**Background**

A consumer brand sells camera gear to people who film alone: weddings, interviews, short films. They carry a full-frame or compact cinema camera by hand and need steady pictures. The brand wants a handheld three-axis motorised camera stabiliser with a folding tripod, made under contract and sold under its name.

**Goals**

- Carry a balanced camera and lens of 6 kg.
- Pan without end at 150°/s. Roll at least 30° each way and tilt from 80° down to 100° up, both at 75°/s.
- Balance by hand cameras up to 130 mm wide, with their centre of mass 20 to 60 mm above the base and up to 80 mm ahead of the tripod socket.
- Leave the camera's rear screen in view and its left side free.
- Run 10 hours on a charge with a balanced camera and the light off; charge by USB-C.
- Give a 10 W fill light, warm and cool white.
- Connect the camera and two focus motors by USB-C, with no loose cable from handle to camera.
- Stand alone on a table that slopes 5°.

**Constraints**

- 20,000 a year.
- At most 2.2 kg with tripod, without camera.
- The part held in the fist: at most 40 by 50 mm.
- 1/4-20 threads to tripod and camera. The camera plate also fits common video heads: 50 mm wide, 60° flanks.
- A wrist rest straddles the base on 1/4-20 screws, with toothed seats at 30° pitch.
- Dry use, 0 to 40 °C.
- Factory cost at most 190 US dollars.
- The maker runs sheet metal, machining, moulding, board assembly and metal casting. Its suppliers offer forging, carbon tube, metal injection moulding, profiles, springs, rubber, magnesium, gears, motors and surface finishing.

**Design reasoning**

**What 6 kg does to three joints**

The camera weighs 60 N. If its centre of mass lies where the three axes meet, the motors carry only the balancing error and the inertia. The structure still carries the whole load on long levers. The worst case is the grip held level:

- Pan joint: 60 N × 0.186 m = 11.2 N m.
- Roll joint: 60 N × 0.1635 m = 9.8 N m.
- Tilt joint: 60 N × 0.12 m = 7.2 N m.
- Foot of the grip: 60 N × 0.336 m = 20 N m.

**Keeping the motors out of the picture**

A level roll axis would put its motor straight behind the camera's screen. I slope the axis 36°, so the middle of the motor's rim sits 163.5 × sin 36° = 96 mm below the lens axis. Rolling then also turns the camera in pan, which the controller takes out.

A second tilt bearing on the left would relieve the tilt joint, but it would close the side where screens swing out. One motor on the right carries the cradle. A 130 mm body on its socket reaches 63 mm to the right of the centre and the platform's hook starts at 77 mm, which sets the tilt motor 110.5 mm out.

**Direct drive, and one motor three times**

Gears would allow smaller motors, but their backlash shows in the picture. I choose direct brushless motors with a 42.6 mm stator, 0.25 N m rated and 0.5 N m peak. Rated torque holds 0.25 / 60 = 4 mm of balancing error, peak torque 8 mm. Every slide but the seat's carries a 2 mm scale, so a user can set them that closely.

Inertia is the limit. A 6 kg camera with a 0.1 m radius of gyration has 0.06 kg m². Peak torque gives it 8 rad/s², so 150°/s takes at least 0.3 s, and the arms lengthen that.

The alternative is a motor sized for each joint. The cost target decides against it: one cartridge means one carrier, one rotor cup and one shaft at 60,000 a year.

Each cartridge has two 15 × 24 × 5 angular contact bearings, back to back at opposite ends of the carrier. Their load centres lie about 23 mm apart, so 11.2 N m becomes a pair of forces near 480 N, and the front bearing takes the 60 N on top. The air gap is 0.3 mm, so bearing seats and magnet seat are turned.

**Four cells, split between grip and base**

A motor of 7.5 ohm needs 12 V for its 1.6 A peak. Four cells in series still give 12 V when flat; three would give 9 V and 0.375 N m. Four 18650 cells hold 14.8 V × 2.6 Ah = 38 Wh, which allows a mean 3.8 W over 10 hours.

Two by two, the cells alone measure 37 mm; with two 2.4 mm walls the grip passes 40 mm. So two cells stand in the grip and two lie in the base.

The grip's plastic shells carry no main load. Two extruded aluminium rails flank the cells and join a cast base plate to the pan housing. At 20 N m each rail sees about 30 MPa.

**Arms that slide and still resist twist**

The arms are die-cast dovetail bars, 28 by 12 mm. Bent tube would need separate clamp rails. A groove on the wide face takes the ribbon cable, and a bonded 1.5 mm aluminium strip closes the groove to a box, because the roll arm carries up to 9.5 N m as torsion. The strip is slotted for the shaft's nose, so up to 37 mm of the roll arm beside its clamp stays open and twists more.

The pan arm slides 45 mm and the roll arm 49 mm. In the cradle, height moves 58 mm, the seat 35 mm and the plate 80 mm. Wedge jaws, a hook jaw and a gib clamp them, each with a zinc lever. Screw-driven slides would hold a heavy camera during adjustment, but they add parts to five slides, so I keep bare dovetails for cost. The user supports the camera by hand. Only the height slide stands upright and can drop 6 kg on fingers, so it needs a self-locking feed screw. The screw's way past the hook jaw, the tilt hub and the camera ports, and its nut in the platform, have still to be worked out.

A sliding pin locks each axis for balancing and storage. The motors have no brakes.

**Shapes that follow the process**

At 20,000 a year dies pay for themselves.

- Housings, arms, platform and base plate: A380 die castings with draft, machined at seats, notches, clamping lands and holes.
- Levers, jaws and rosettes: zinc, cast close to final shape.
- Upright, seat, camera plate and rails: 6063 profiles, since each has a constant section.
- Shells, motor caps and keys: PC-ABS. Tripod legs: PA6-GF30.
- Shafts: free-cutting steel, turned.

Motors, bearings, slip ring, cells, screen, joystick, switches and dowels are bought.

**One ribbon through hollow shafts**

The shafts have a 10.2 mm bore. Pan turns without end, so its shaft holds a capsule slip ring. Roll and tilt stop after about 320°, when a lug meets a pin, so a ribbon can pass through. It carries the battery rail and one serial line; each motor has its own driver board. The last ribbon ends at a port board on the upright, with three USB-C sockets.

The lamp sits on the tilt housing, which cools it.

**A tripod on short pins**

With 6 kg each leg carries about 26 N at 124 mm from its pin. The hub's roof stops the leg only about 5 mm from that pin, so the pin takes about 640 N. The leg's tongue bears on its full 12.4 mm width: 640 / (3 × 12.4) = 17 MPa.

**Building and opening it**

Motors are built aside as cartridges. Base, rails and grip pack come first, then the head, then the shells. Each arm is laid on the rotor below it while its plug passes down the shaft. A motor cap closes once the next link is plugged in. Levers are pressed on after their screws are tight, so that all shut in the same place. The grip's cells are a plug-in pack, reached by lifting the grip pads, opening the shells and raising the base's lid.

**Check against the brief**

The model below still lacks the stronger necks and fork, the height slide's feed screw, the lamp's two colours and added cooling surface, and a smaller swell on the grip; all of these hold up its release.

- 6 kg: missed, since the structure holds it at rest but not through a jolt. Necks and fork are estimated at 110 to 120 MPa with the grip level, against a yield of 160 MPa. This is the thinnest margin. A 2 g jolt would pass yield and could drop the camera: for a factor of 1.5, both need 2 × 1.5 × 120 / 160 = 2.25 times the section modulus, out of the 0.22 kg left. Whether the necks have room for that under the parts that turn past them, and the fork between shells and main board, must still be checked.
- Speeds: to be tested; 6 kg will not start briskly.
- Pan and tilt travel: met, endless and 90° down to 117° up, with lenses that end within about 155 mm of the centre and cameras whose rear edges stay within about 140 mm of it. Longer lenses meet the pan clamp when they point down, and longer cameras meet the roll clamp when they tilt up. The brief sets no lengths, so the buyer must still be asked for the longest.
- Roll travel: met. The axis slopes, so ±35° at the joint would tilt the horizon by only 28°. The controller allows ±39°, which gives asin(sin 39° × cos 36°) = 30.6°. The foot of the upright then still passes about 20 mm above the pan clamp.
- Camera width: met with the socket 2 mm left of the centre, which leaves 14 mm to the hook. A 130 mm body cannot use the last 11 mm of the seat's travel to the right.
- Centre of mass: met, 13 to 71 mm above the plate and up to 92 mm ahead of the socket. Setting the height safely with a heavy camera is missed until its slide has the feed screw.
- Screen in view, left side free: met with a level camera. The highest part straight behind it, the roll clamp's lever, ends 145.5 × sin 36° − 27.5 × cos 36° = 63 mm below the centre, the camera's base at most 60 mm. On the left nothing rises above that base.
- 10 hours: to be tested; it needs a mean draw under 3.8 W.
- USB-C charging: met by a port in the base, at up to 1.6 A.
- Fill light: 10 W met by its supply, 12 V × 0.9 A = 10.8 W; how long the housing can cool it is to be tested. It does not tilt with the camera. The housing could burn a hand, so a thermistor sits on the lamp's board and the tilt driver dims the lamp to keep the board below 50 °C; bare metal burns skin within a minute from 51 °C (ISO 13732-1). This costs full light: in air of 40 °C only 10 °C of warming is left. At 10 W/(m² K), some 6 W of heat would then need 6 / (10 × 10) = 0.06 m², more than housing and arm have. Lasting full light is missed there until the lamp gets more cooling surface. Warm and cool white are not in the model yet: the lamp's board needs LEDs of both colours, dimmed separately.
- Camera and focus ports without loose cable: met by three sockets on the upright, fed through the shafts.
- 5° slope: to be tested. I estimate tipping at 10° loaded, and at 7° bare with the arms swung to the worst side.
- Volume: not shown. The processes suit it, but cycle times, cavities and assembly hours have to be worked out.
- Mass: to be checked. The parts as drawn add up to about 1.98 kg, though my own budget was 1.86 kg; the stronger necks and fork, the feed screw and the lamp's added cooling surface must together stay within the 0.22 kg left.
- Grip: met as drawn, but not with tolerances. It is 36.4 by 45.4 mm over its pads for most of its length and swells forward to 49.9 mm below the dial. Moulded shells and glued pads vary by more than the 0.1 mm left, so the swell must shrink before release. A swell to 52 mm would cover more of the dial, but miss the limit by 2 mm.
- Threads and plate: met, 1/4-20 and 50 mm with 60° flanks.
- Wrist rest: met, with 1/4-20 threads and twelve grooves at 30° pitch. In rosettes 2.4 mm thick the screw heads would occupy four of the twelve places, and a rest with all twelve teeth would not seat. At 3.2 mm the grooves pass 0.1 mm above the heads, though the screws' wells shorten four of them. The base is 62.2 mm wide over the rosettes.
- Dry use: met; the joints have open gaps and no seals. The temperature range is to be tested.
- Cost: not costed; the parts and assembly must be priced against the 190 dollars before release. The shared motor and the four bare slides serve it.

Two habits remain for the user. With the camera off, the unbalanced roll arm can ask for the full 0.5 N m, so it must be locked, and rebalanced before the motors start. There is no emergency stop; holding the power key cuts the motors.

design.py (build123d, millimetres) builds the pieces and their assembly, and ends with product, the parts list, where each made piece names the folder of its shop programs. Its other words: bodies: what moves as one, the first standing still; joins: how the copies of a body hold; joints: a tree, each at 0 in the pose drawn; stops: copies that meet at the end of a range; followers: pushed along until they touch; springs: their two ends; cables: drawn only; order: each copy with the way it comes from, and how far; show: about six seconds of the product at work; yearly: how many are made in a year; spec: the ratings, loads, sizes and flows of such a product; drives: what moves each axis; tools: tool points with their payload. Part 1 of 4:

FILE: design.py
"""Handheld three-axis camera gimbal on its folding tripod. x is the operator's right, y the way the lens looks."""

import functools
import math
from collections import namedtuple

from build123d import *


CUT, KEEP = Mode.SUBTRACT, Mode.INTERSECT
FINE_DRAFT, DRAFT, CORE_DRAFT = 0.7, 1, 2
WALL = 2
INCH_THREAD = 6.35  # 1/4-20 UNC, ISO 1222
PITCH = {2: 0.4, 2.5: 0.45, 3: 0.5, 4: 0.7, INCH_THREAD: 1.27}
TAP_DRILL = {2: 1.6, 2.5: 2.05, 3: 2.5, 4: 3.3, INCH_THREAD: 5.1}
TAPPER, TAPPER_PILOT, TAPPER_CLEAR, TAPPER_WELL = 2.2, 1.7, 2.5, 4.6
CELL_D, CELL_LENGTH, CELL_BAY = 18.4, 65, 18.64  # 18650, which may be 18.6 across
USB_W, USB_H, PLUG_W, PLUG_H = 9.4, 3.6, 12.4, 6.5  # USB-C: opening round the socket, and the plug's body
TICK_STEP, TICK_DEPTH = 2, 0.15
DOWEL_PRESS = 0.02  # hardened m6 pins stand in holes reamed this much smaller
UP, DOWN, RIGHT, LEFT, AHEAD, BACK = (0, 0, 1), (0, 0, -1), (1, 0, 0), (-1, 0, 0), (0, 1, 0), (0, -1, 0)

# Skeleton: the three axes meet at the centre of the load
PAN_Z, CENTRE_Z, ROLL_SLOPE, ROLL_REACH, TILT_REACH = 228, 411, 36, 163.5, 110.5

# Motor: z runs along the axis from the drum's rim toward the rotor
DRUM_D, DRUM_BORE, RING_D, SEAT_Z, BACK_Z = 53, 49.2, 39.6, -20.3, -22.3
BEARING_BORE, BEARING_D, BEARING_W, INNER_RING_D = 15, 24, 5, 17.9  # 7802 angular contact, a pair back to back
BOSS_D, BOSS_TOP, SHOULDER_D, FLANGE_D, FLANGE_TOP, EAR_TOP, EAR_W = 27.4, -1, 21.6, 39.2, -17.5, -16.2, 8
EAR_R, EAR_ANGLES, RIB_ANGLES = 22, (60, 180, 300), (90, 210, 330)
STEP_R, STEP_TOP = 16.3, -16
KEY_R, KEY_ANGLES, LEAD_AT = 14.8, (270, 30), (16.6, 210)
POST_R, POST_ANGLES, DRIVER_Z, DRIVER_D, DRIVER_HOLE, THIN_BOARD = 16.2, (0, 120, 240), -23.3, 38, 18.8, 0.8
SLOTS, POLES, STATOR_D, STACK_TOP, STACK, AIR_GAP, YOKE_D, SPIGOT_D = 24, 28, 42.6, -2.2, 13, 0.3, 48.4, 46
CUP_UNDER, CUP_TOP, SPIGOT_END = 0.4, 5.5, -2
SHAFT_HEAD_D, SHAFT_HEAD_Z, NOSE_D, NOSE_TOP, SHAFT_BORE, BORE_CHAMFER = 18.6, 4, 12.4, 7.4, 10.2, 0.5  # the bore passes the leads' plugs
LUG_IN, LUG_OUT, LUG_HALF_ANGLE, LUG_END, KEY_PIN_LENGTH, STOP_PIN_LENGTH = 14.05, 16.3, 15, -1.9, 16, 20
JOURNAL_PLAY, SHAFT_PRESS, SPACER_D, SPACER_BORE = 0.01, 0.02, 17.8, 15.2
NUT_PITCH, NUT_H, THREAD_END, STUB_D, SHAFT_END = 0.75, 2.4, -23.2, 13, -26.9
ENCODER_D, ENCODER_H = 18, 3.5  # 40 to 125 mT at the sensor, which trims the ellipse out
NECK_HALF, NECK_END, NECK_TOP, NECK_FLOOR, NECK_KNEE, NECK_LOW, ARM_END = 16, 46, 2.7, -1, -8.5, -13, 31
NECK_FLARE, HAUNCH_R, LEAD_HALF, GUSSET_OUT = 28, 32, 3.2, 6.4
NECK_SCREWS = [(x, -y) for y in (34.2, 40.8) for x in (-3.3, 3.3)]
CAP_FACE, CAP_TOP, CAP_WALL, CAP_SEAT, CAP_BOSS_Z = -29, -32.5, 1.5, -27, -24.5
LIGHT_R, LIGHT_ANGLES = 15.1, EAR_ANGLES
# Tail of the motor cap: y, half width at the foot, half width at the crown, z of the crown
TAIL_ROWS = [(-15, 15.4, 13, -27.2), (-20, 15, 12.4, -26.9), (-25, 13.7, 11.2, -24.9), (-30, 12.4, 10.2, -19.9), (-35, 11.7, 9.8, -17.3), (-40, 11.5, 9.7, -16.8), (-45.4, 11.4, 9.6, -16.7)]
LAMP_ANGLE, LAMP_FLOOR, LAMP_FACE, LAMP_HALF, LAMP_Z, LAMP_W = 90 + ROLL_SLOPE, 27.2, 31.5, 16, -11, 22

# Axis lock
LOCK_R, LOCK_PIN, LOCK_PIN_LENGTH, LOCK_STROKE, LOCK_BACK, LOCK_HALF, LOCK_TOP = 25.6, 2.5, 12, 3, 22.6, 3, 12.5
LOCK_EAR = 27.9
BALL_D, BALL_Z, DETENT_DEPTH, DETENT_FLOOR = 2.5, 9, 0.75, 16.3

# Arms and their clamps
ARM_HALF, ARM_T, ARM_EDGE, FLANK = 14, 12, 3.5, 60
GROOVE_HALF, GROOVE_TOP, REBATE_HALF, STRIP_T, STRIP_SINK, END_WALL = 7.4, 7.6, 12.5, 1.5, 0.1, 3  # the ribbon's way
PAN_TIP, PAN_BEND_R, PAN_SLIDE = 35, 28, (-5, 40)
ROLL_TIP, ROLL_KNEE, ROLL_BEND, ROLL_BEND_R, ROLL_SLIDE = 32, 83, 50, 22, (-5, 44)
SLOT_W, SLEEVE_FROM, SLEEVE_TO, SLEEVE_T = NOSE_D + 0.4, 72, 63, 2
BRIDGE_D, BRIDGE_HALF, BRIDGE_TOP, BRIDGE_SEAT = 52, 18.5, 20.5, 10.6
CUP_SCREWS = [(x, y) for x in (-18.3, 18.3) for y in (-9, 9)]
STUD_X, JAW_H, JAW_HALF, JAW_TOE, JAW_HEEL, JAW_LIFT = -19.5, 5, 5, 5.25, 3.3, 0.8
LEVER_H, LEVER_LENGTH, LEVER_TURN, HEIGHT_TURN, HUB_R, LEVER_BORE, COLLAR_D, COLLAR_H = 3.8, 41, 135, 90, 4.5, 6, 7.4, 0.6
CLAMP_SCREW, PLATE_SCREW, HOOK_SCREW, KNURL_PRESS, CLAMP_KEY = 12.5, 10, 25, 0.08, 3
JAW_HAND = "left"  # of the jaws' screws and their tapped holes
JAW_DRAW, COLLAR_ROOM, JAW_WASHER_D, JAW_WASHER_H = 1.1, 8, 6.4, 2  # room for a jaw and its screw's collar to sink on a narrow dovetail

# Cradle: upright and cover lie in the tilt rotor's frame, x up and z toward the camera
UPRIGHT_TOP, UPRIGHT_END, UPRIGHT_HALF, UPRIGHT_T, UPRIGHT_BEVEL = 48.5, -102, 15, 7, 2.4
COVER_TOP, COVER_HALF, COVER_FACE, COVER_WALL = -26.9, 12, 3.9, 1.4
COVER_SCREWS, PORT_SCREWS, PORT_Z = [(-33, 6), (-93, 0)], [(-43, -5.5), (-83, -5.5)], 8.8
PORTS = [(-68, -1), (-58, 1), (-79, 1)]  # x, side: one at the rear, two at the front
STOP_X = -98
BAR_Z, BAR_HALF, BAR_T, BAR_END, ROOT_TOP = 340.5, 15, 8.5, -130, 6.5
CHEEK_TOP, HOOK_STUD, JAW_PIN, JAW_PIN_DEPTH = 26, (-4.5, 9), (-4.5, -2.5), 6
PLATE_X, SEAT_FLOOR, SEAT_LEFT, SEAT_RIGHT, SEAT_REAR, SEAT_FRONT = -2, 5.5, -37.5, 34, -27, 21
PLATE_HALF, PLATE_T, PLATE_REAR, PLATE_FRONT, PLATE_CHANNEL, PAD_T = 25, 10, -72, 68, 3.6, 1.5  # Manfrotto 501 dovetail
PLATE_SLIDE, SEAT_SLIDE, CAMERA_SLOT = (-40, 40), (-10, 25), (-55, 15)
PLATE_STUD_Y, SEAT_LEVER_AT, SEAT_LEVER_LENGTH = -8, (12, -28.5, -7.3), 18
GIB_BACK, GIB_FRONT, GIB_HALF, GIB_HEAD_HALF, GIB_HEAD_UNDER, GIB_SCREW = -20.5, -12.9, 4.5, 7.5, -2.2, 10
CATCH_D, CATCH_STROKE, CATCH_DOG, CATCH_END, CATCH_FLOOR, CATCH_Y, CATCH_Z, CATCH_X = 4, 3.4, 20.5, 23.5, 31, -21, -5, 29.8

# Grip and head: z, rear y, front y, half width, fullness
GRIP_FOOT, HEAD_TOP, HEAD_R, SCREEN_Y, SCREEN_HALF, GRIP_WALL, PAD_DEPTH, PAD_PROUD = 80.4, 224, 28.2, -32.5, 18, 2.4, 1, 0.2
GRIP_ROWS = [(79, -24.2, 24.2, 19.7, 2.5), (84, -22.7, 22.7, 18.2, 2.5), (90, -22.5, 22.5, 18, 2.5), (148, -22.5, 22.5, 18, 2.5), (157, -22.5, 24, 18, 2.5), (164, -22.5, 26.9, 18.2, 2.45),
             (170, -22.5, 27, 18.6, 2.4), (176, -23, 26.6, 19.8, 2.35), (183, -23.6, 25.8, 21.8, 2.3), (191, -24, 25.6, 24, 2.2), (199, -24, 26, 25, 2.1), (207, -24, 25.4, 25, 2)]
HOOD_EDGE, HOOD_RISE, HOOD_UNDER, HOOD_UNDER_RISE, HOOD_TUCK = 196, 0.36, 180, 0.36, 12
SEAM_Y, SEAM_END, SEAM_W, SEAM_DEPTH = -27, 10, 0.6, 0.3
REAR_PAD = [(-40, 85), (-8.5, 85, 4), (-8.5, 163, 6), (-15, 171, 3), (-40, 171)]
FRONT_PAD = [(5.5, 85, 4), (40, 85), (40, 168), (26, 168, 6), (5.5, 154, 8)]
SHELL_SCREWS, SHELL_PEGS = [(-16, 90), (16, 90), (-17, 164.5), (23, 162.3)], (105, 150)
SCREEN_W, SCREEN_H, SCREEN_Z = 30, 33, 203.5
POD_ANGLE, POD_AT, POD_HALF = 38, (-29, -23.8, 199), 13
STICK_Y, KEY_PLACES, PANEL_POSTS, KEY_BOARD_Z = 5.5, [(-4.5, -9.5), (4.5, -9.5)], [(-5, -3.2), (5, -3.2)], -6
KEY_W, KEY_H, SIDE_KEY_Z, POWER_Y, MODE_Y = 7.2, 5.4, 201.8, -3, -16.3
TRIGGER_HALF, TRIGGER_Z, TRIGGER_H, TRIGGER_BACK = 8, 199, 8.6, 20.9
DIAL_Y, DIAL_Z, DIAL_D, DIAL_H = 18, 178, 21, 6.5
MAIN_Z, BOARD_T, MAIN_POSTS, PRONG_X, SLIP_STUB = 193, 1, [(0, -5), (0, 5)], 22.7, 5
PRONG_REAR, PRONG_FRONT, FORK_FLOOR, TENON_END, FORK_SCREWS = -10.5, 7.8, 3, 161.5, (164.6, 171)
SPINE_FOOT, SPINE_TOP, SPINE_IN, SPINE_WEB, SPINE_OUT, SPINE_DEPTH, SPINE_PORT = 77.6, 174.4, 9.9, 11.7, 14.9, 11.8, (12.2, 8)
GRIP_CELL_Y, GRIP_CELL_Z, PACK_WALL, PACK_RIBS = 9.3, 94.7, 0.3, (108, 142)

# Base
BASE_HALF, BASE_Z, BASE_FRONT, BARREL_Y, BARREL_R, GROOVE_Z, LID_Z, LID_TOP = 27.8, 51, 55, -21, 11.8, 68, 71, 80
BARREL_Z = BASE_Z + BARREL_R
SOCKET_D, SOCKET_Z, FOOT_TOP, TOWER_HALF, TOWER_Y, SADDLE_T = 32, 47.4, 56.5, 5.9, 9, 3  # the socket's face is the lowest of the base
TUB_SCREWS, LID_SCREW, TIE_SCREWS = [(-4, 19.2), (4, 19.2)], (3.8, 41.5), [(-11, BARREL_Y), (11, BARREL_Y)]
BEAM_REAR, BEAM_FRONT, BEAM_LOW, BEAM_TOP = -25.8, -16.6, BARREL_Z - 5, BARREL_Z + 5
POWER_X, POWER_POSTS, BASE_CELL_X, BASE_CELL_Y = -2.65, [(18, 60), (18, 69)], 15.4, -15.6
BASE_FEET, BASE_FOOT_H = [(x, y) for x in (-20.5, 20.5) for y in (-15, 44)], 3.5
ROSETTE_D, ROSETTE_NECK, ROSETTE_T, ROSETTE_TEETH, ROSETTE_SCREW_R, WRENCH_Y = 21.5, 17.2, 3.2, 12, 6.7, 26

# Tripod
HUB_D, HUB_FOOT, HUB_ROOF, KNURL_FROM, KNURL_TO, KNURL_RIBS = 36, 22.5, 34.5, 40.5, 45, 48
LEG_X, LEG_Z, LEG_ANGLES, LEG_SLOPE, LEG_FOLD, LEG_LENGTH = 12.5, 29.5, (-55.5, 64.5, 184.5), 9.7, 79, 130
LEG_HALF, LEG_CROWN, LEG_WAIST, LEG_UNDER, TONGUE_HALF, TONGUE_TOP = 12.5, 5.5, -1, -6.5, 6.2, 4.3
PIVOT_X, EYE_R = -1, 3.7  # the pivot lies at the leg's waist, as far inside the roof's edge as the hub has room
LEG_POCKETS = [(13, 38), (40, 65), (67, 92), (94, 112), (114, 127)]


def sin(degrees):
    return math.sin(math.radians(degrees))


def cos(degrees):
    return math.cos(math.radians(degrees))


def tan(degrees):
    return math.tan(math.radians(degrees))


def polar(r, angle):
    return r * cos(angle), r * sin(angle)


def level(z):
    """Sketch plane for (x, y); it faces up."""
    return Plane.XY.offset(z)


def flank(x):
    """Sketch plane for (y, z); it faces right."""
    return Plane.YZ.offset(x)


def rear(y):
    """Sketch plane for (x, z); it faces back."""
    return Plane.XZ.offset(-y)


def trace(corners, closed=True):
    """Lines through corners (u, v) or (u, v, radius)."""
    points, stops, edges = [Vector(*c[:2]) for c in corners], [], []
    for k, (corner, p) in enumerate(zip(corners, points)):
        if len(corner) < 3 or not corner[2]:
            stops.append((p, None, p))
            continue
        a, b = (points[k - 1] - p).normalized(), (points[(k + 1) % len(points)] - p).normalized()
        half, r = a.get_angle(b) / 2, corner[2]
        stops.append((p + a * (r / tan(half)), p + (a + b).normalized() * (r / sin(half) - r), p + b * (r / tan(half))))
    for k, (start, middle, end) in enumerate(stops):
        if middle is not None:
            edges.append(Edge.make_three_point_arc(start, middle, end))
        onward = stops[(k + 1) % len(stops)][0]
        if (closed or k < len(stops) - 1) and (onward - end).length > 1e-6:
            edges.append(Edge.make_line(end, onward))
    return Wire(edges)


def outline(corners, on=Plane.XY):
    face = Face(trace(corners))
    return (face if face.normal_at().Z > 0 else -face).moved(on.location)


def rect(u0, u1, v0, v1, r=0, on=Plane.XY):
    return outline([(u0, v0, r), (u1, v0, r), (u1, v1, r), (u0, v1, r)], on)


def panel(w, h, r=0, at=(0, 0), on=Plane.XY):
    return rect(at[0] - w / 2, at[0] + w / 2, at[1] - h / 2, at[1] + h / 2, r, on)


def disc(d, at=(0, 0), on=Plane.XY):
    return Face(Wire.make_circle(d / 2, Plane(on.from_local_coords(tuple(at)), on.x_dir, on.z_dir)))


def hexagon(flats, on=Plane.XY):
    return outline([polar(flats / 2 / cos(30), a + 30) for a in spaced(6)], on)


def mirrored(half):
    """The corners of a symmetric outline, from those on its right."""
    return [*half, *((-c[0], *c[1:]) for c in reversed(half) if c[0])]


def spun(corners, mode=Mode.ADD):
    """Revolves corners (r, z) about the z axis."""
    return revolve(outline(corners, Plane.XZ), Axis.Z, mode=mode)


def ring_of(shape, angles):
    return [shape.rotate(Axis.Z, a) for a in angles]


def spaced(count):
    return [360 * k / count for k in range(count)]


Bore = namedtuple("Bore", "at along d depth thread sink reamed hand", defaults=(0, 0, False, "right"))


def drill(bores):
    """Drilled holes; depth is that of the full diameter. A thread is plain, at its major diameter, and thread deep."""
    tools = []
    for b in bores:
        r, core = b.d / 2, (TAP_DRILL[b.d] if b.thread else b.d) / 2
        mouth = [(b.sink / 2, 0), (r, b.sink / 2 - r)] if b.sink else [(r, 0)]
        step = [(r, b.thread), (core, b.thread)] if b.thread else []
        tool = Solid.revolve(outline([(0, 0), *mouth, *step, (core, b.depth), (0, b.depth + core / tan(59))], Plane.XZ), 360, Axis.Z)
        tools.append(tool.moved(Plane(b.at, z_dir=b.along).location))
    add(tools, mode=CUT)


def tapped(at, along, d, thread, hand="right"):
    return Bore(at, along, d, thread + 2 * PITCH[d], thread, hand=hand)


Scale = namedtuple("Scale", "on count short long")


def engrave(scale):
    """Ticks along the plane's x, from its origin toward +y; every fifth is long."""
    vees = [outline([(k * TICK_STEP, -TICK_DEPTH), (k * TICK_STEP + 2 * TICK_DEPTH, TICK_DEPTH), (k * TICK_STEP - 2 * TICK_DEPTH, TICK_DEPTH)], Plane.XZ) for k in range(scale.count)]
    add([Solid.extrude(v, (0, scale.short if k % 5 else scale.long, 0)).moved(scale.on.location) for k, v in enumerate(vees)], mode=CUT)


# ---------------------------------------------------------------- frames

CENTRE = Vector(0, 0, CENTRE_Z)
ROLL_WAY, ROLL_UP = Vector(0, cos(ROLL_SLOPE), sin(ROLL_SLOPE)), Vector(0, -sin(ROLL_SLOPE), cos(ROLL_SLOPE))
PAN = Pos(0, 0, PAN_Z)
ROLL = Plane(CENTRE - ROLL_WAY * ROLL_REACH, LEFT, ROLL_WAY).location
TILT = Plane(CENTRE + Vector(TILT_REACH, 0, 0), ROLL_UP, LEFT).location
PAN_CLOCK = -30
STATORS = [PAN * Rot(Z=PAN_CLOCK), ROLL, TILT]
ROTORS = [PAN, ROLL * Rot(Z=-90), TILT * Rot(Z=ROLL_SLOPE)]
KEYED = [s * Rot(Z=a) for s, a in zip(STATORS, (KEY_ANGLES[0], *KEY_ANGLES))]
CLAMPS, CAPPED, CRADLE = ROTORS[:2], STATORS[1:], ROTORS[2]
FLIP = Rot(X=180)
UPRIGHT_FACE = LOCK_TOP + UPRIGHT_T
PLATFORM = Pos(TILT_REACH - UPRIGHT_FACE, 0, BAR_Z)
SEAT = Pos(PLATE_X, 0, BAR_Z + SEAT_FLOOR)
POD = Plane(POD_AT, (cos(POD_ANGLE), -sin(POD_ANGLE), 0), (-sin(POD_ANGLE), -cos(POD_ANGLE), 0)).location
LEGS = [Rot(Z=a) * Pos(LEG_X, 0, LEG_Z) * Rot(Y=LEG_SLOPE) for a in LEG_ANGLES]
PIVOTS = [leg * Pos(PIVOT_X, 0, LEG_WAIST) for leg in LEGS]

# ---------------------------------------------------------------- motor cartridge, three alike

CARRIER_BORES = [
    *(tapped((*polar(EAR_R, a), SEAT_Z), UP, 2.5, 5.2) for a in EAR_ANGLES),
    *(tapped((*polar(POST_R, a), DRIVER_Z), UP, 2, 8.2) for a in POST_ANGLES),
    *(Bore((*polar(KEY_R, a), SEAT_Z), UP, 2 - DOWEL_PRESS, 5.2, reamed=True) for a in KEY_ANGLES),
    Bore((*polar(*LEAD_AT), SEAT_Z), UP, 3, 4.6),
]
BEARING_SEAT_R = (BEARING_D - 0.01) / 2  # K7
REAR_SHOULDER, UNDERCUT_D, UNDERCUT_W = SEAT_Z + BEARING_W, 24.3, 0.9  # the rear seat ends in an undercut
CARRIER_BORE = [(BEARING_SEAT_R + 0.3, BOSS_TOP), (BEARING_SEAT_R, BOSS_TOP - 0.3), (BEARING_SEAT_R, BOSS_TOP - BEARING_W), (SHOULDER_D / 2, BOSS_TOP - BEARING_W),
                (SHOULDER_D / 2, REAR_SHOULDER), (UNDERCUT_D / 2, REAR_SHOULDER), (UNDERCUT_D / 2, REAR_SHOULDER - UNDERCUT_W), (BEARING_SEAT_R, REAR_SHOULDER - UNDERCUT_W),
                (BEARING_SEAT_R, SEAT_Z + 0.3), (BEARING_SEAT_R + 0.3, SEAT_Z)]
PILOT_R, CARRIER_WAIST = DRUM_BORE / 2 - 0.04, REAR_SHOULDER - 0.4


def make_carrier(machined=True):
    """Holds the stator on its boss and a bearing at each end of its bore; its flange runs out into three ears, which centre it in the drum."""
    with BuildPart() as carrier:
        lobe = [(PILOT_R + 0.5, -EAR_W / 2, 1), (PILOT_R + 0.5, EAR_W / 2, 1), (*polar(FLANGE_D / 2 + 0.5, 60), FLANGE_D / 2)]
        flange = [(x * cos(a) - y * sin(a), x * sin(a) + y * cos(a), r) for a in EAR_ANGLES for x, y, r in lobe]
        extrude(outline(flange, level(SEAT_Z)), FLANGE_TOP - SEAT_Z, taper=CORE_DRAFT)
        ear = rect(19.75, PILOT_R + 0.3, -EAR_W / 2, EAR_W / 2, 1, level(FLANGE_TOP))
        extrude(ring_of(ear, EAR_ANGLES), EAR_TOP - FLANGE_TOP, taper=CORE_DRAFT)
        for a in POST_ANGLES:
            extrude(-disc(4.4, polar(POST_R, a), level(SEAT_Z)), SEAT_Z - DRIVER_Z, taper=CORE_DRAFT)
        extrude(disc(2 * STEP_R + 0.2, on=level(FLANGE_TOP)), STEP_TOP - FLANGE_TOP, taper=4)
        if machined:
            spun([(0, STEP_TOP), (BOSS_D / 2, STEP_TOP), (BOSS_D / 2, BOSS_TOP - 0.4), (BOSS_D / 2 - 0.4, BOSS_TOP), (0, BOSS_TOP)])
            spun([(0, BOSS_TOP), *CARRIER_BORE, (0, SEAT_Z)], CUT)
            extrude(disc(2 * PILOT_R, on=level(DRIVER_Z)), 30, mode=KEEP)
            drill(CARRIER_BORES)
        else:
            extrude(disc(BOSS_D + 1.2, on=level(STEP_TOP)), BOSS_TOP - STEP_TOP, taper=DRAFT)
            spun([(0, BOSS_TOP), (11.6, BOSS_TOP), (11.4, -5.6), (10.6, -5.6), (10.3, CARRIER_WAIST), (11.4, CARRIER_WAIST), (11.6, SEAT_Z), (0, SEAT_Z)], CUT)
    return carrier.part


CUP_BORES = [
    *(tapped((x, y, CUP_TOP), DOWN, 2.5, 6.1) for x, y in CUP_SCREWS),
    tapped((STUD_X, 0, CUP_TOP), DOWN, 4, 6.6, JAW_HAND),
    Bore((LOCK_R, 0, CUP_TOP), DOWN, 2.6, 5.9, reamed=True),
]
CUP_WAIST = SHAFT_HEAD_Z - 0.8
CUP_SPIGOT = [(SPIGOT_D / 2 - 0.3, SPIGOT_END), (SPIGOT_D / 2, SPIGOT_END + 0.3), (SPIGOT_D / 2, CUP_UNDER)]


def make_rotor_cup(machined=True):
    """The band that shows between drum and clamp; its spigot carries the magnets and its lug ends the turn."""
    with BuildPart() as cup:
        spigot = CUP_SPIGOT if machined else [(SPIGOT_D / 2 + 0.25, SPIGOT_END), (SPIGOT_D / 2 + 0.4, CUP_UNDER)]
        bore = [(BEARING_BORE / 2 + 0.3, SHAFT_HEAD_Z), (BEARING_BORE / 2, SHAFT_HEAD_Z - 0.3), (BEARING_BORE / 2, BOSS_TOP)] if machined else [(BEARING_BORE / 2 + 0.3, SHAFT_HEAD_Z), (7, CUP_WAIST), (7.25, BOSS_TOP)]
        spun([(INNER_RING_D / 2 - 0.1, BOSS_TOP), (INNER_RING_D / 2, CUP_UNDER), (21.7, CUP_UNDER), (21.85, SPIGOT_END), *spigot, (DRUM_D / 2, CUP_UNDER),
              (DRUM_D / 2 - 0.1, CUP_TOP - 0.3), (DRUM_D / 2 - 0.4, CUP_TOP), (SHAFT_HEAD_D / 2 + 0.3, CUP_TOP), (SHAFT_HEAD_D / 2 + 0.2, SHAFT_HEAD_Z), *bore])
        extrude(outline([(25, -5), (LOCK_EAR, -2, 2), (LOCK_EAR, 2, 2), (25, 5)], level(CUP_UNDER)), CUP_TOP - CUP_UNDER, taper=DRAFT)
        with BuildPart():
            spun([(LUG_IN, CUP_UNDER), (LUG_IN + 0.1, LUG_END), (LUG_OUT - 0.1, LUG_END), (LUG_OUT, CUP_UNDER)])
            extrude(-outline([(0, 0), polar(20, 180 - LUG_HALF_ANGLE), polar(20, 180 + LUG_HALF_ANGLE)], level(CUP_UNDER)), CUP_UNDER - LUG_END, taper=DRAFT, mode=KEEP)
        if machined:
            drill(CUP_BORES)
    return cup.part


THREAD_R, JOURNAL_R, PRESS_R = BEARING_BORE / 2, (BEARING_BORE - JOURNAL_PLAY) / 2, (BEARING_BORE + SHAFT_PRESS) / 2
RELIEF_Z, RELIEF_W, RELIEF_R = SEAT_Z + 0.4, 1.3, 6.9
SHAFT_OUTSIDE = [(STUB_D / 2 - 0.3, SHAFT_END), (STUB_D / 2, SHAFT_END + 0.3), (STUB_D / 2, THREAD_END), (THREAD_R - 0.5, THREAD_END), (THREAD_R, THREAD_END + 0.5), (THREAD_R, RELIEF_Z + 0.3),
                 (JOURNAL_R, RELIEF_Z + 1), (JOURNAL_R, BOSS_TOP), (PRESS_R, BOSS_TOP + 0.3), (PRESS_R, SHAFT_HEAD_Z), (SHAFT_HEAD_D / 2, SHAFT_HEAD_Z), (SHAFT_HEAD_D / 2, CUP_TOP - 0.1)]
SPACER_LENGTH = BOSS_TOP - SEAT_Z - 2 * BEARING_W


def make_motor_shaft():
    """Hollow for the wires; its nose ends the arm's slide. The M15 x 0.75 nut clamps the inner rings, the spacer and the cup against its head."""
    with BuildPart() as shaft:
        r = SHAFT_BORE / 2
        spun([(r, SHAFT_END + BORE_CHAMFER), (r + BORE_CHAMFER, SHAFT_END), *SHAFT_OUTSIDE, (NOSE_D / 2, CUP_TOP - 0.1), (NOSE_D / 2, NOSE_TOP), (r + BORE_CHAMFER, NOSE_TOP), (r, NOSE_TOP - BORE_CHAMFER)])
        spun([(RELIEF_R, RELIEF_Z), (9, RELIEF_Z), (9, RELIEF_Z + RELIEF_W), (RELIEF_R, RELIEF_Z + RELIEF_W)], CUT)
    return shaft.part


def make_bearing_spacer():
    """As long as the carrier's shoulder, so that the bearings have the preload that their faces are ground for."""
    return make_tube(SPACER_D, SPACER_BORE, SPACER_LENGTH)


def make_driver_board():
    with BuildPart() as board:
        extrude(disc(DRIVER_D), THIN_BOARD)
        extrude([disc(DRIVER_HOLE), *(disc(2.2, polar(POST_R, -a)) for a in POST_ANGLES)], THIN_BOARD, mode=CUT)
    return board.part


def make_stator():
    with BuildPart() as stator:
        low = STACK_TOP - STACK
        spun([(BOSS_D / 2 + 0.02, STEP_TOP), (15.4, STEP_TOP), (15.4, low), (16.4, low), (16.4, STACK_TOP), (BOSS_D / 2 + 0.02, STACK_TOP)])
        tooth = outline([(16, -0.9), (20.2, -0.9), (20.5, -2.1), (STATOR_D / 2 - 0.1, -2.1), (STATOR_D / 2, 0), (STATOR_D / 2 - 0.1, 2.1), (20.5, 2.1), (20.2, 0.9), (16, 0.9)], level(low))
        extrude(ring_of(tooth, spaced(SLOTS)), STACK)
        extrude(ring_of(rect(-1.95, 1.95, low - 2, STACK_TOP + 2, 1.6, flank(16.6)), spaced(SLOTS)), 2.9)
        extrude(outline([(13, -1.03), (KEY_R + 1.05, -1.03, 1), (KEY_R + 1.05, 1.03, 1), (13, 1.03)], level(FLANGE_TOP)), STACK_TOP - FLANGE_TOP, mode=CUT)
    return stator.part


def make_magnet_ring():
    with BuildPart() as ring:
        low, face = STACK_TOP - STACK, STATOR_D / 2 + AIR_GAP
        spun([(SPIGOT_D / 2 + 0.02, low - 0.4), (YOKE_D / 2, low - 0.4), (YOKE_D / 2, CUP_UNDER), (SPIGOT_D / 2 + 0.02, CUP_UNDER)])
        extrude(ring_of(rect(face, SPIGOT_D / 2 + 0.3, -2.1, 2.1, on=level(low)), spaced(POLES)), STACK)
    return ring.part


def make_tube(outside, inside, length):
    with BuildPart() as tube:
        spun([(inside / 2, 0), (outside / 2, 0), (outside / 2, length), (inside / 2, length)])
    return tube.part


def make_shaft_nut():
    with BuildPart() as nut:
        extrude(hexagon(18), NUT_H - 0.3)
        extrude(disc(INNER_RING_D - 0.2), NUT_H)
        extrude(disc(BEARING_BORE), NUT_H, mode=CUT)
    return nut.part


# ---------------------------------------------------------------- housings and caps

ARM_CROWN = ARM_HALF - (ARM_T - ARM_EDGE) / tan(FLANK)
NECK_CHANNEL = mirrored([(ARM_CROWN + 0.05, NECK_FLOOR), (ARM_HALF + 0.15, NECK_LOW + ARM_EDGE - 0.15), (ARM_HALF + 0.3, NECK_LOW)])
DRUM_WAIST_R = DRUM_D / 2 - NECK_LOW * tan(FINE_DRAFT)
DRUM_BACK_R = DRUM_WAIST_R - (NECK_LOW - BACK_Z) * tan(FINE_DRAFT)
CARRIER_HOLES = [Bore((*polar(EAR_R, a), BACK_Z), UP, 2.7, 2.4) for a in EAR_ANGLES]
HOUSING_BORES = [*CARRIER_HOLES, *(tapped((*polar(EAR_R, a), CAP_BOSS_Z), UP, 2, 5.1) for a in RIB_ANGLES), *(tapped((x, y, NECK_TOP), DOWN, 3, 4.8) for x, y in NECK_SCREWS)]
LOCK_NOTCHES = {"pan": (0, 180), "roll": (270, 0), "tilt": (ROLL_SLOPE, ROLL_SLOPE - 90)}  # for balancing, and for storage with the roll arm slid in and folded down
NOTCH_W, NOTCH_DEPTH, NOTCH_END = 2.7, 2.7, 28.2
LAMP = Rot(Z=LAMP_ANGLE) * Plane((LAMP_FLOOR, 0, LAMP_Z), AHEAD, RIGHT).location
LAMP_POCKET = (2 * LAMP_HALF - 3.6, LAMP_W - 3.4, 3.5)
LAMP_LEAD, LAMP_LEAD_WINDOW = (0, -6.9), (8.6, 3.4, 1)


def drum_room(machined):
    """The bore of a drum and the opening in its ring, as corners (r, z)."""
    r = DRUM_BORE / 2
    wall = [(r + 0.3, 0), (r, -0.3), (r, SEAT_Z)] if machined else [(r - 0.2, 0), (r - 0.7, SEAT_Z)]
    return [(0, 0), *wall, (RING_D / 2 + 0.1, SEAT_Z), (RING_D / 2, BACK_Z), (0, BACK_Z)]


def notch_rim(axis):
    """Slots right through the rim: the lock pin bears on the middle of their flat flanks."""
    notch = outline([(22, -NOTCH_W / 2), (NOTCH_END, -NOTCH_W / 2, NOTCH_W / 2), (NOTCH_END, NOTCH_W / 2, NOTCH_W / 2), (22, NOTCH_W / 2)], level(-NOTCH_DEPTH))
    extrude(ring_of(notch, LOCK_NOTCHES[axis]), NOTCH_DEPTH, mode=CUT)


def both_ways(face, up, down, taper=FINE_DRAFT):
    """Draws a face on the parting plane into both halves of a die."""
    extrude(face, up, taper=taper)
    extrude(-face, down, taper=taper)


def motor_housing(axis, machined):
    with BuildPart() as housing:
        parting = level(NECK_LOW)
        extrude(outline(mirrored([(NECK_HALF, -NECK_END, 1.5), (NECK_HALF, -NECK_FLARE, 14), (24.6, -9)]), parting), NECK_TOP - NECK_LOW, taper=DRAFT)
        with BuildPart(mode=CUT):
            extrude(outline([(-30, NECK_TOP + 1), (-30, -12), (-22, -12), (0.4 - NECK_HALF, NECK_KNEE + 0.6, 2), (-8.4, NECK_TOP, 1.5), (8.4, NECK_TOP, 1.5), (NECK_HALF - 0.4, NECK_KNEE + 0.6, 2), (22, -12), (30, -12), (30, NECK_TOP + 1)], rear(0)), 50)
            add(neck_haunch(), mode=CUT)
        extrude(disc(2 * LOCK_EAR + 1), NECK_TOP, taper=-CORE_DRAFT, mode=CUT)
        add(neck_channel(), mode=CUT)
        spun([(0, 0), (DRUM_D / 2, 0), (DRUM_WAIST_R, NECK_LOW), (DRUM_BACK_R, BACK_Z), (0, BACK_Z)])
        for s in (-1, 1):  # gussets from the neck to the ring, under the cap's tail
            with BuildPart():
                extrude(-rect(*sorted((s * LEAD_HALF, s * GUSSET_OUT)), -ARM_END + 0.2, -22, on=parting), NECK_LOW - BACK_Z, taper=DRAFT)
                extrude(outline([(-20, NECK_LOW), (-ARM_END + 0.2, NECK_LOW), (-ARM_END + 0.4, -16), (-25, BACK_Z), (-20, BACK_Z)], flank(-10)), 20, mode=KEEP)
        for a in RIB_ANGLES:
            both_ways(rect(23, DRUM_D / 2 + 2.1, -2.7, 2.7, 2.3, parting).rotate(Axis.Z, a), -NECK_LOW, 7.5)
            extrude(disc(2, polar(DRUM_D / 2 + 0.2, a), level(-22.5)), 3.5, taper=CORE_DRAFT, mode=CUT)
        if axis == "tilt":
            both_ways(rect(18, LAMP_FACE + 0.2, -LAMP_HALF, LAMP_HALF, 1.5, parting).rotate(Axis.Z, LAMP_ANGLE), -NECK_LOW, LAMP_W + NECK_LOW)
            add([lamp_pocket(), lamp_lead_window(), lamp_lead_notch()], mode=CUT)
        spun(drum_room(machined), CUT)
        add(lead_slot(), mode=CUT)
        for a in RIB_ANGLES:
            extrude(-disc(4.2, polar(EAR_R, a), level(BACK_Z)), BACK_Z - CAP_BOSS_Z, taper=CORE_DRAFT)
        if machined:
            notch_rim(axis)
            drill(HOUSING_BORES)
    return housing.part


def neck_haunch():
    """The blend that spreads the neck's load round the drum, up to its rim."""
    with BuildPart() as haunch:
        spun([(0, NECK_LOW), (HAUNCH_R + 2, NECK_LOW), (HAUNCH_R, 0, 1.5), (0, 0)])
    return haunch.part


def neck_channel():
    """Takes the arm's end on its flanks; the ribbon goes on through a slot in the bulkhead."""
    with BuildPart() as channel:
        extrude(outline(NECK_CHANNEL, rear(-20)), NECK_END - 20)
        extrude(outline([(-20, NECK_LOW), (0.2 - ARM_END, NECK_LOW), (-ARM_END, NECK_FLOOR), (-20, NECK_FLOOR)], flank(-20)), 40, mode=CUT)
        extrude(rect(-LEAD_HALF, LEAD_HALF, -ARM_END - 1, -DRUM_WAIST_R - 0.1, on=level(NECK_LOW)), GROOVE_TOP, taper=CORE_DRAFT)
    return channel.part


def lamp_mouth():
    return panel(LAMP_POCKET[0] + 0.4, LAMP_POCKET[1] + 0.4, LAMP_POCKET[2], on=level(5))


def lamp_pocket():
    return Solid.extrude_taper(-lamp_mouth(), Vector(0, 0, -5), CORE_DRAFT).moved(LAMP)


def lamp_lead_window():
    """Passes the lamp's plug into the drum."""
    return Solid.extrude_taper(-panel(*LAMP_LEAD_WINDOW, LAMP_LEAD), Vector(0, 0, -4.5), CORE_DRAFT).moved(LAMP)


def make_lead_bush():
    """Slit, so that it goes round the lamp's lead once the plug is through."""
    w, h, r = LAMP_LEAD_WINDOW
    with BuildPart() as bush:
        extrude(-panel(w - 0.04, h - 0.04, r, LAMP_LEAD, level(-1.3)), 1.2, taper=CORE_DRAFT)
        extrude(-panel(5.2, 1.2, 0.5, LAMP_LEAD, level(-1.3)), 1.2, mode=CUT)
    return bush.part


def lamp_lead_notch():
    """And on through the ring to the driver."""
    half = LAMP_LEAD_WINDOW[0] / 2
    return Solid.extrude_taper(-rect(17, 23.4, -half, half, 1, level(SEAT_Z)), Vector(0, 0, BACK_Z - SEAT_Z), CORE_DRAFT).rotate(Axis.Z, LAMP_ANGLE)


def lead_slot():
    """Lets the ribbon from the arm in under the cap, over a bevel."""
    with BuildPart() as slot:
        extrude(rect(-LEAD_HALF, LEAD_HALF, -28, -18, on=level(BACK_Z)), 4, taper=CORE_DRAFT)
        extrude(outline([(-17, BACK_Z + 0.8), (-25.1, BACK_Z + 0.8), (-29.1, BACK_Z + 4.8), (-17, BACK_Z + 4.8)], flank(-5)), 10, mode=CUT)
    return slot.part


def make_roll_housing(machined=True):
    """Ribbed drum with a neck that takes the end of the pan arm."""
    return motor_housing("roll", machined)


def make_tilt_housing(machined=True):
    """The same drum with a pod for the fill lamp, which it cools."""
    return motor_housing("tilt", machined)


FORK_Z, TENON_Z = SPINE_TOP - PAN_Z, TENON_END - PAN_Z
FORK_ROOM = [(0, BACK_Z), (RING_D / 2, BACK_Z), (RING_D / 2 - 0.2, -28.5), (18.2, -36, 10), (11.2, FORK_Z + FORK_FLOOR, 1.5), (0, FORK_Z + FORK_FLOOR)]
PAN_WALL_R, RIM_H, PAN_BACK_Z = 26, 2.8, BACK_Z - 2
FORK_OUTSIDE = [(0, BACK_Z), (PAN_WALL_R - 0.35, BACK_Z), (24.4, -28.5), (21.4, -36), (17.4, -46), (15.6, FORK_Z), (0, FORK_Z)]
PAN_HOUSING_BORES = [
    *(Bore((*polar(EAR_R, a + PAN_CLOCK), PAN_BACK_Z), UP, 2.7, 4.4) for a in EAR_ANGLES),
    *(tapped((s * SPINE_IN, 0, z - PAN_Z), (-s, 0, 0), 3, 6.3) for s in (-1, 1) for z in FORK_SCREWS),
    *(tapped((x, y, MAIN_Z - PAN_Z), DOWN, 2, 5) for x, y in MAIN_POSTS),
]


def fork_toe():
    """Carries the fork's floor on to the front of the spine's rails."""
    return outline(mirrored([(14.2, 6.4), (14.2, SPINE_DEPTH, 3)]), level(FORK_Z + FORK_FLOOR))


def over_toe():
    return Solid.extrude_taper(fork_toe(), Vector(0, 0, BACK_Z - FORK_Z - FORK_FLOOR), -FINE_DRAFT)


def make_pan_housing(machined=True):
    """The drum inside the head."""
    with BuildPart() as housing:
        spun([(0, 0), (DRUM_D / 2, 0), (DRUM_D / 2 - 0.05, -RIM_H), (PAN_WALL_R, -RIM_H), (PAN_WALL_R - 0.35, BACK_Z), (0, BACK_Z)])
        with BuildPart():
            spun(FORK_OUTSIDE)
            extrude(outline([(PRONG_FRONT, BACK_Z), (PRONG_FRONT - 0.5, FORK_Z), (PRONG_REAR + 0.5, FORK_Z), (PRONG_REAR, BACK_Z)], flank(-30)), 60, mode=KEEP)
            extrude(-(disc(2 * PAN_WALL_R - 0.7, on=level(BACK_Z)) & rect(-30, 30, -30, 16.5, on=level(BACK_Z))), BACK_Z - PAN_BACK_Z, taper=CORE_DRAFT)
            extrude(-rect(PRONG_X, 30, POWER_Y - 4.6, POWER_Y + 4.6, 0.8, level(BACK_Z)), 15, taper=-FINE_DRAFT, mode=CUT)
            extrude(-rect(23.4, 30, -12, 0, on=level(BACK_Z)).rotate(Axis.Z, SIDE_ANGLE), 13, taper=-FINE_DRAFT, mode=CUT)  # room for the mode switch
        extrude(-fork_toe(), FORK_FLOOR, taper=CORE_DRAFT)
        add(over_toe(), mode=CUT)
        extrude(-rect(-SPINE_IN - 0.6, SPINE_IN + 0.6, -8, 8, 1.5, level(FORK_Z)), FORK_Z - TENON_Z, taper=DRAFT)
        extrude(rect(-5, 5, -5.6, 5.6, 1.5, level(TENON_Z)), FORK_Z - TENON_Z, taper=CORE_DRAFT, mode=CUT)
        spun(drum_room(machined), CUT)
        spun(FORK_ROOM, CUT)
        for at in MAIN_POSTS:
            extrude(disc(4.7, at, level(FORK_Z + FORK_FLOOR)), MAIN_Z - SPINE_TOP - FORK_FLOOR, taper=FINE_DRAFT)
        if machined:
            extrude([-rect(*sorted((s * SPINE_IN, s * 12)), -9, 9, on=level(FORK_Z)) for s in (-1, 1)], FORK_Z - TENON_Z, mode=CUT)
            notch_rim("pan")
            drill(PAN_HOUSING_BORES)
    return housing.part


CAP_CLEARANCE = [(0, NECK_LOW), (DRUM_WAIST_R + 0.12, NECK_LOW), (DRUM_BACK_R + 0.1, BACK_Z), (0, BACK_Z)]


def cap_body(inset):
    """The bevelled end cap and the tail that sweeps from it down to the neck."""
    with BuildPart() as body:
        sections = []
        for y, low, high, crown in TAIL_ROWS:
            lean, steep = (low - high) / (NECK_LOW - crown), 1.35 if -32 < y < -22 else 1
            corners = [(low - inset, NECK_LOW + bool(inset)), (high - inset * (math.hypot(1, lean) - lean), crown + inset * steep, 1.6 - inset * 0.6)]
            sections.append(outline(mirrored(corners), rear(y + inset * 0.8 * (y == TAIL_ROWS[-1][0]))))
        loft(sections)
        if not inset:
            extrude(-rect(-NECK_HALF, NECK_HALF, -NECK_END, -15, 1.5, level(NECK_LOW)), 1.3, taper=3)
            spun(CAP_CLEARANCE, CUT)
        r, foot = DRUM_BACK_R - inset, BACK_Z + bool(inset)
        spun([(0, foot), (r, foot), (r - 0.1, -24.9 + inset * 0.4, 2), (23.4 - inset * 0.6, CAP_FACE + inset, 1.5), (14 - inset * 0.7, CAP_FACE + inset),
              (12.6 - inset * 0.7, CAP_TOP + inset, 0.8), (0, CAP_TOP + inset)])
    return body.part


@functools.cache
def cap_solid():
    with BuildPart() as solid:
        add(cap_body(0))
        spun([(LIGHT_R - 1, CAP_FACE - 1), (LIGHT_R + 1.2, CAP_FACE - 1), (LIGHT_R + 1.2, CAP_FACE + 0.4), (LIGHT_R - 1, CAP_FACE + 0.4)], CUT)
        extrude([disc(4.5, polar(EAR_R, a), level(CAP_SEAT - 3)) for a in RIB_ANGLES], 3, taper=CORE_DRAFT, mode=CUT)
    return solid.part


@functools.cache
def cap_room():
    with BuildPart() as room:
        add(cap_body(CAP_WALL))
        extrude(outline([(-30, -17), (-30, -18.3), (-25.3, -23.2), (-24, -23.2), (-24, -17)], flank(-LEAD_HALF)), 2 * LEAD_HALF)  # the ribbon's way
        extrude([disc(5.8, polar(EAR_R, a), level(CAP_FACE)) for a in RIB_ANGLES], CAP_BOSS_Z - CAP_FACE, taper=CORE_DRAFT, mode=CUT)
        extrude([disc(2.2, polar(EAR_R, a), level(CAP_SEAT)) for a in RIB_ANGLES], 3)
        extrude([disc(1.7, polar(LIGHT_R, a), level(CAP_FACE + 0.4)) for a in LIGHT_ANGLES], 2)
    return room.part


def make_motor_cap():
    with BuildPart() as cap:
        add(cap_solid())
        add(cap_room(), mode=CUT)
    return cap.part


def make_light_ring():
    """Three pegs lead the driver board's balance lights into the ring."""
    with BuildPart() as ring:
        spun([(LIGHT_R - 0.9, 0), (LIGHT_R + 1.1, 0), (LIGHT_R + 1.06, -1.1), (LIGHT_R - 0.86, -1.1)])
        extrude([disc(1.6, polar(LIGHT_R, a)) for a in LIGHT_ANGLES], 2.5, taper=DRAFT)
    return ring.part


PAN_RING_R, PIPE_HALF, PIPE_Z, WINDOW_TOP = 27.7, 1.5, -36, 4.6


def make_pan_light_ring():
    with BuildPart() as ring:
        low, bore = HEAD_TOP - PAN_Z, PAN_WALL_R + 0.05
        spun([(bore + 0.05, -RIM_H), (27.1, -RIM_H), (PAN_RING_R - 0.02, low + 0.6), (PAN_RING_R, low), (bore, low)])
        with BuildPart():  # light pipe down to the main board's balance light
            extrude(outline([(-27.65, low), (-bore - 0.05, low), (-bore - 0.35, PIPE_Z), (-27.35, PIPE_Z + 1)], flank(-3)), 6)
            extrude(outline(mirrored([(PIPE_HALF - 0.3, PIPE_Z), (PIPE_HALF, low)]), rear(-10)), 20, mode=KEEP)
    return ring.part


def make_lamp_board():
    with BuildPart() as board:
        extrude(panel(LAMP_POCKET[0] - 0.6, LAMP_POCKET[1] - 0.6, LAMP_POCKET[2]), BOARD_T)
    return board.part


def make_lamp_window():
    with BuildPart() as window:
        w, h, r = LAMP_POCKET
        extrude(-panel(w, h + 0.3, r, on=level(WINDOW_TOP)), 2.2, taper=CORE_DRAFT)
        extrude(panel(w - 2, h - 2, r - 1, on=level(2.4)), 1, taper=CORE_DRAFT, mode=CUT)
    return window.part


# ---------------------------------------------------------------- locks and clamps

DETENT_BORE = Bore((LOCK_BACK, 0, BALL_Z), LEFT, BALL_D + 0.1, LOCK_BACK - DETENT_FLOOR)
BALL_X = LOCK_BACK + DETENT_DEPTH - BALL_D / 2 * math.hypot(1, 2 * DETENT_DEPTH / LOCK_STROKE)
BALL_SINK, DETENT_LENGTH = BALL_X + BALL_D / 2 - LOCK_BACK, BALL_X - BALL_D / 2 - DETENT_FLOOR + 0.2
LOCK_BORES = [Bore((LOCK_R, 0, LOCK_TOP), DOWN, LOCK_PIN - DOWEL_PRESS, 5.3, reamed=True)]
LOCK_LOW, KNOB_X, KNOB_LOW = CUP_TOP + LOCK_STROKE, LOCK_EAR + 0.3, 6.2


def make_lock_slider(machined=True):
    """Pushed toward the drum, it drives the lock pin into a notch of the rim; the detent's two grooves meet in a ridge, so it rests only open or shut."""
    with BuildPart() as slider:
        extrude(-rect(-LOCK_HALF, LOCK_HALF, LOCK_LOW, LOCK_TOP, 0.3, flank(KNOB_X)), KNOB_X - LOCK_BACK, taper=0.6)
        extrude(rect(-7.5, 7.5, KNOB_LOW, LOCK_TOP, 2.8, flank(KNOB_X)), 2, taper=10)
        extrude(outline([(-3.2, 7.2), (-1.2, 7.2), (3.2, 11.5), (1.2, 11.5)], flank(KNOB_X + 2)), 1.2, taper=10)
        half = LOCK_STROKE / 2
        for z in (BALL_Z, BALL_Z + LOCK_STROKE):
            extrude(outline([(LOCK_BACK, z - half), (LOCK_BACK + DETENT_DEPTH, z), (LOCK_BACK, z + half)], rear(5)), 10, mode=CUT)
        if machined:
            drill(LOCK_BORES)
    return slider.part


def lock_window():
    return Solid.extrude_taper(rect(LOCK_BACK - 0.18, 30, -LOCK_HALF - 0.2, LOCK_HALF + 0.2, on=level(CUP_TOP)), Vector(0, 0, LOCK_TOP - CUP_TOP), DRAFT)


JAW_Z = CUP_TOP + ARM_EDGE + (ARM_HALF + STUD_X + JAW_TOE) * tan(FLANK)
LEDGE_X, LEDGE_Z = STUD_X + HUB_R + 0.5, JAW_Z + JAW_H - 0.3

TUNNEL = [(ARM_HALF + 0.3, CUP_TOP), (ARM_HALF + 0.12, CUP_TOP + ARM_EDGE - 0.12), (ARM_CROWN - 0.07, CUP_TOP + ARM_T + 0.2),
          (-ARM_CROWN - 0.2, CUP_TOP + ARM_T + 0.2), (-ARM_HALF - 0.3, CUP_TOP + ARM_EDGE), (-ARM_HALF - 0.45, CUP_TOP)]
BRIDGE_BORES = [*(Bore((x, y, CUP_TOP), UP, 2.7, 5.9) for x, y in CUP_SCREWS), DETENT_BORE]


def jaw_pocket():
    return Solid.extrude_taper(rect(STUD_X - JAW_HEEL - 0.2, -9, -JAW_HALF - 0.3, JAW_HALF + 0.3, 0.8, level(CUP_TOP)), Vector(0, 0, LEDGE_Z + 0.7 - CUP_TOP), DRAFT)


def make_clamp_bridge(machined=True):
    """Spans the arm on the rotor: a fixed flank and the lock on one side, the jaw and its lever on the other."""
    with BuildPart() as bridge:
        spun([(0, CUP_TOP), (BRIDGE_D / 2, CUP_TOP), (BRIDGE_D / 2 - 0.25, BRIDGE_TOP - 3), (BRIDGE_D / 2 - 2.2, BRIDGE_TOP), (0, BRIDGE_TOP)])
        extrude(outline(mirrored([(BRIDGE_HALF, CUP_TOP), (BRIDGE_HALF - 0.25, BRIDGE_TOP - 1), (BRIDGE_HALF - 1.2, BRIDGE_TOP)]), flank(-30)), 60, mode=KEEP)
        extrude(outline([(-30, LEDGE_Z), (LEDGE_X, LEDGE_Z), (LEDGE_X + 0.2, BRIDGE_TOP), (-30, BRIDGE_TOP)], rear(20)), 40, mode=CUT)
        extrude(outline(TUNNEL, rear(20)), 40, mode=CUT)
        add(jaw_pocket(), mode=CUT)
        extrude(-disc(COLLAR_ROOM, (STUD_X, 0), level(JAW_Z + JAW_H)), JAW_DRAW, taper=CORE_DRAFT, mode=CUT)
        add(lock_window(), mode=CUT)
        extrude(-rect(17, 30, -4.6, 4.6, 1, level(BRIDGE_TOP)), 5.5, taper=4, mode=CUT)
        extrude([-disc(5.4, at, level(BRIDGE_TOP)) for at in CUP_SCREWS], BRIDGE_TOP - BRIDGE_SEAT, taper=CORE_DRAFT, mode=CUT)
        window = outline([(-9.3, -8.8, 1.2), (9.3, 13.4, 1.2), (-9.3, 13.4, 5)], level(BRIDGE_TOP))
        extrude([-w for w in ring_of(window, (0, 180))], 3, taper=8, mode=CUT)
        if machined:
            drill(BRIDGE_BORES)
    return bridge.part


JAW_UNDER, WASHER_SEAT = JAW_DRAW - JAW_LIFT, JAW_WASHER_H - JAW_LIFT


def make_wedge_jaw():
    """Drawn down by its screw, it presses the dovetail's flank against the fixed one. On the seat, a wave spring lies in its recess."""
    with BuildPart() as jaw:
        extrude(-rect(-JAW_HEEL, JAW_TOE + 2.5, -JAW_HALF, JAW_HALF, 0.9, level(JAW_H)), JAW_H - JAW_UNDER, taper=0.6)
        r = JAW_WASHER_D / 2 + 0.3
        extrude(outline([(-JAW_HEEL - 1, -r), (r, -r, 3), (r, r, 3), (-JAW_HEEL - 1, r)]), WASHER_SEAT, taper=CORE_DRAFT, mode=CUT)
        extrude(outline([(JAW_TOE, 0), (JAW_TOE + JAW_H / tan(FLANK), JAW_H), (10, JAW_H), (10, 0)], rear(7)), 14, mode=CUT)
        for s in (-1, 1):  # lead-ins
            corner = outline([(JAW_TOE + 0.1, s * (JAW_HALF - 1.8)), (JAW_TOE + 0.1, s * (JAW_HALF + 0.1)), (JAW_TOE - 1, s * (JAW_HALF + 0.1))])
            add(Solid.extrude(corner, (JAW_H / tan(FLANK), 0, JAW_H)), mode=CUT)
        extrude(-disc(4.5, on=level(JAW_H)), JAW_H, taper=DRAFT, mode=CUT)
    return jaw.part


BLADE_HALF = 3
LEVER_BORES = [Bore((0, 0, 0), UP, LEVER_BORE, LEVER_H + 0.7, reamed=True)]


def make_long_lever(machined=True):
    """Lies along the slide and opens outward. Like every lever it is pressed on its screw's knurl once that is tight, so that it closes as drawn."""
    with BuildPart() as lever:
        extrude(disc(2 * HUB_R), LEVER_H, taper=CORE_DRAFT)
        extrude(outline([(-4.2, 0), (-8, -19, 12), (-8, -LEVER_LENGTH, 1.2), (-3.6, -LEVER_LENGTH, 1.2), (-3.6, -22, 12), (3.8, -1)]), LEVER_H, taper=CORE_DRAFT)
        with BuildPart():
            extrude(-rect(-8, -3.6, -LEVER_LENGTH, -23, 1.2), 4, taper=CORE_DRAFT)
            extrude(outline([(-45, 0), (-45, -4), (-27, -4, 2), (-23, 0)], flank(-9)), 6, mode=KEEP)
        if machined:
            drill(LEVER_BORES)
    return lever.part


def make_height_lever(machined=True):
    with BuildPart() as lever:
        extrude(disc(2 * HUB_R), LEVER_H, taper=CORE_DRAFT)
        extrude(outline(mirrored([(BLADE_HALF, -24, 1), (BLADE_HALF, -1)])), LEVER_H, taper=CORE_DRAFT)
        extrude(-rect(-2.5, 2.5, -23.9, -13, 1.1), 4, taper=CORE_DRAFT)
        if machined:
            drill(LEVER_BORES)
    return lever.part


BLANK_R, KNURL_R, SOCKET_DEPTH = (4 - 0.65 * PITCH[4]) / 2, (LEVER_BORE + KNURL_PRESS) / 2, 2
CLAMP_HEAD = [(BLANK_R, 0), (COLLAR_D / 2, 0), (COLLAR_D / 2, COLLAR_H), (KNURL_R, COLLAR_H), (KNURL_R, COLLAR_H + LEVER_H - 0.3), (KNURL_R - 0.3, COLLAR_H + LEVER_H), (0, COLLAR_H + LEVER_H)]


def lever_screw(length):
    """M4, with a collar that bears on the jaw and a straight knurl for the lever."""
    with BuildPart() as screw:
        spun([(0, -length), (2, -length), (2, -PITCH[4]), (BLANK_R, -PITCH[4]), *CLAMP_HEAD])
        extrude(-hexagon(CLAMP_KEY, level(COLLAR_H + LEVER_H)).rotate(Axis.Z, 30), SOCKET_DEPTH, mode=CUT)
    return screw.part


def make_clamp_screw():
    """Left-handed, as is its tapped hole, so that the long lever opens outward."""
    return lever_screw(CLAMP_SCREW)


def make_plate_screw():
    """Left-handed too."""
    return lever_screw(PLATE_SCREW)


def make_hook_screw():
    return lever_screw(HOOK_SCREW)


def make_gib_screw():
    return lever_screw(GIB_SCREW)


# ---------------------------------------------------------------- arms: the wide face lies on z = 0, the free end points to +y


def arm_section(grow=0.0):
    """Corners of the six-sided section, or of a skin on it."""
    shoulder, r = grow * tan(45 - FLANK / 2), 1 + grow
    return mirrored([(ARM_HALF + 0.1 + grow, -grow, grow), (ARM_HALF + grow, ARM_EDGE + shoulder, r), (ARM_CROWN + grow * tan(FLANK / 2), ARM_T + grow, r)])


_pan_end = (ROLL * Pos(0, -ARM_END, NECK_LOW)).position - Vector(0, 0, PAN_Z + CUP_TOP)
PAN_PATH = [(PAN_TIP, 0), (_pan_end.Y + _pan_end.Z * tan(ROLL_SLOPE), 0, PAN_BEND_R), (_pan_end.Y, _pan_end.Z)]
ROLL_SIDE, ROLL_RISE = TILT_REACH - NECK_LOW, ROLL_REACH - CUP_TOP
ROLL_PATH = [(ROLL_TIP, 0), (-ROLL_KNEE, 0, ROLL_BEND_R), (-ROLL_SIDE, (ROLL_SIDE - ROLL_KNEE) * tan(ROLL_BEND), ROLL_BEND_R), (-ROLL_SIDE, ROLL_RISE - ARM_END)]
ARM_PATHS, ARMS = (PAN_PATH, ROLL_PATH), [c * Pos(0, 0, CUP_TOP) for c in CLAMPS]
ARM_SCALE = Scale(Plane((-7.6, 16, ARM_T), BACK, UP), 41, 2, 3.5)


def arm_bores(k):
    to_arm = ARMS[k].inverse() * CAPPED[k]
    return [Bore(tuple((to_arm * Pos(x, y, NECK_LOW + GROOVE_TOP)).position), tuple(Plane(to_arm).z_dir), 3.2, ARM_T - GROOVE_TOP + 0.5) for x, y in NECK_SCREWS]


def along_arm(corners, path):
    """A section swept along a path of corners (y, z)."""
    return Solid.sweep(outline(corners, rear(path[0][0])), trace(path, closed=False).moved(Plane.YZ.location))


def cut_short(path, start, end):
    """The same path, begun later and ended sooner."""
    (y0, z0), (y1, z1) = path[-2][:2], path[-1]
    share = 1 - end / math.hypot(y1 - y0, z1 - z0)
    return [(path[0][0] - start, 0), *path[1:-1], (y0 + (y1 - y0) * share, z0 + (z1 - z0) * share)]
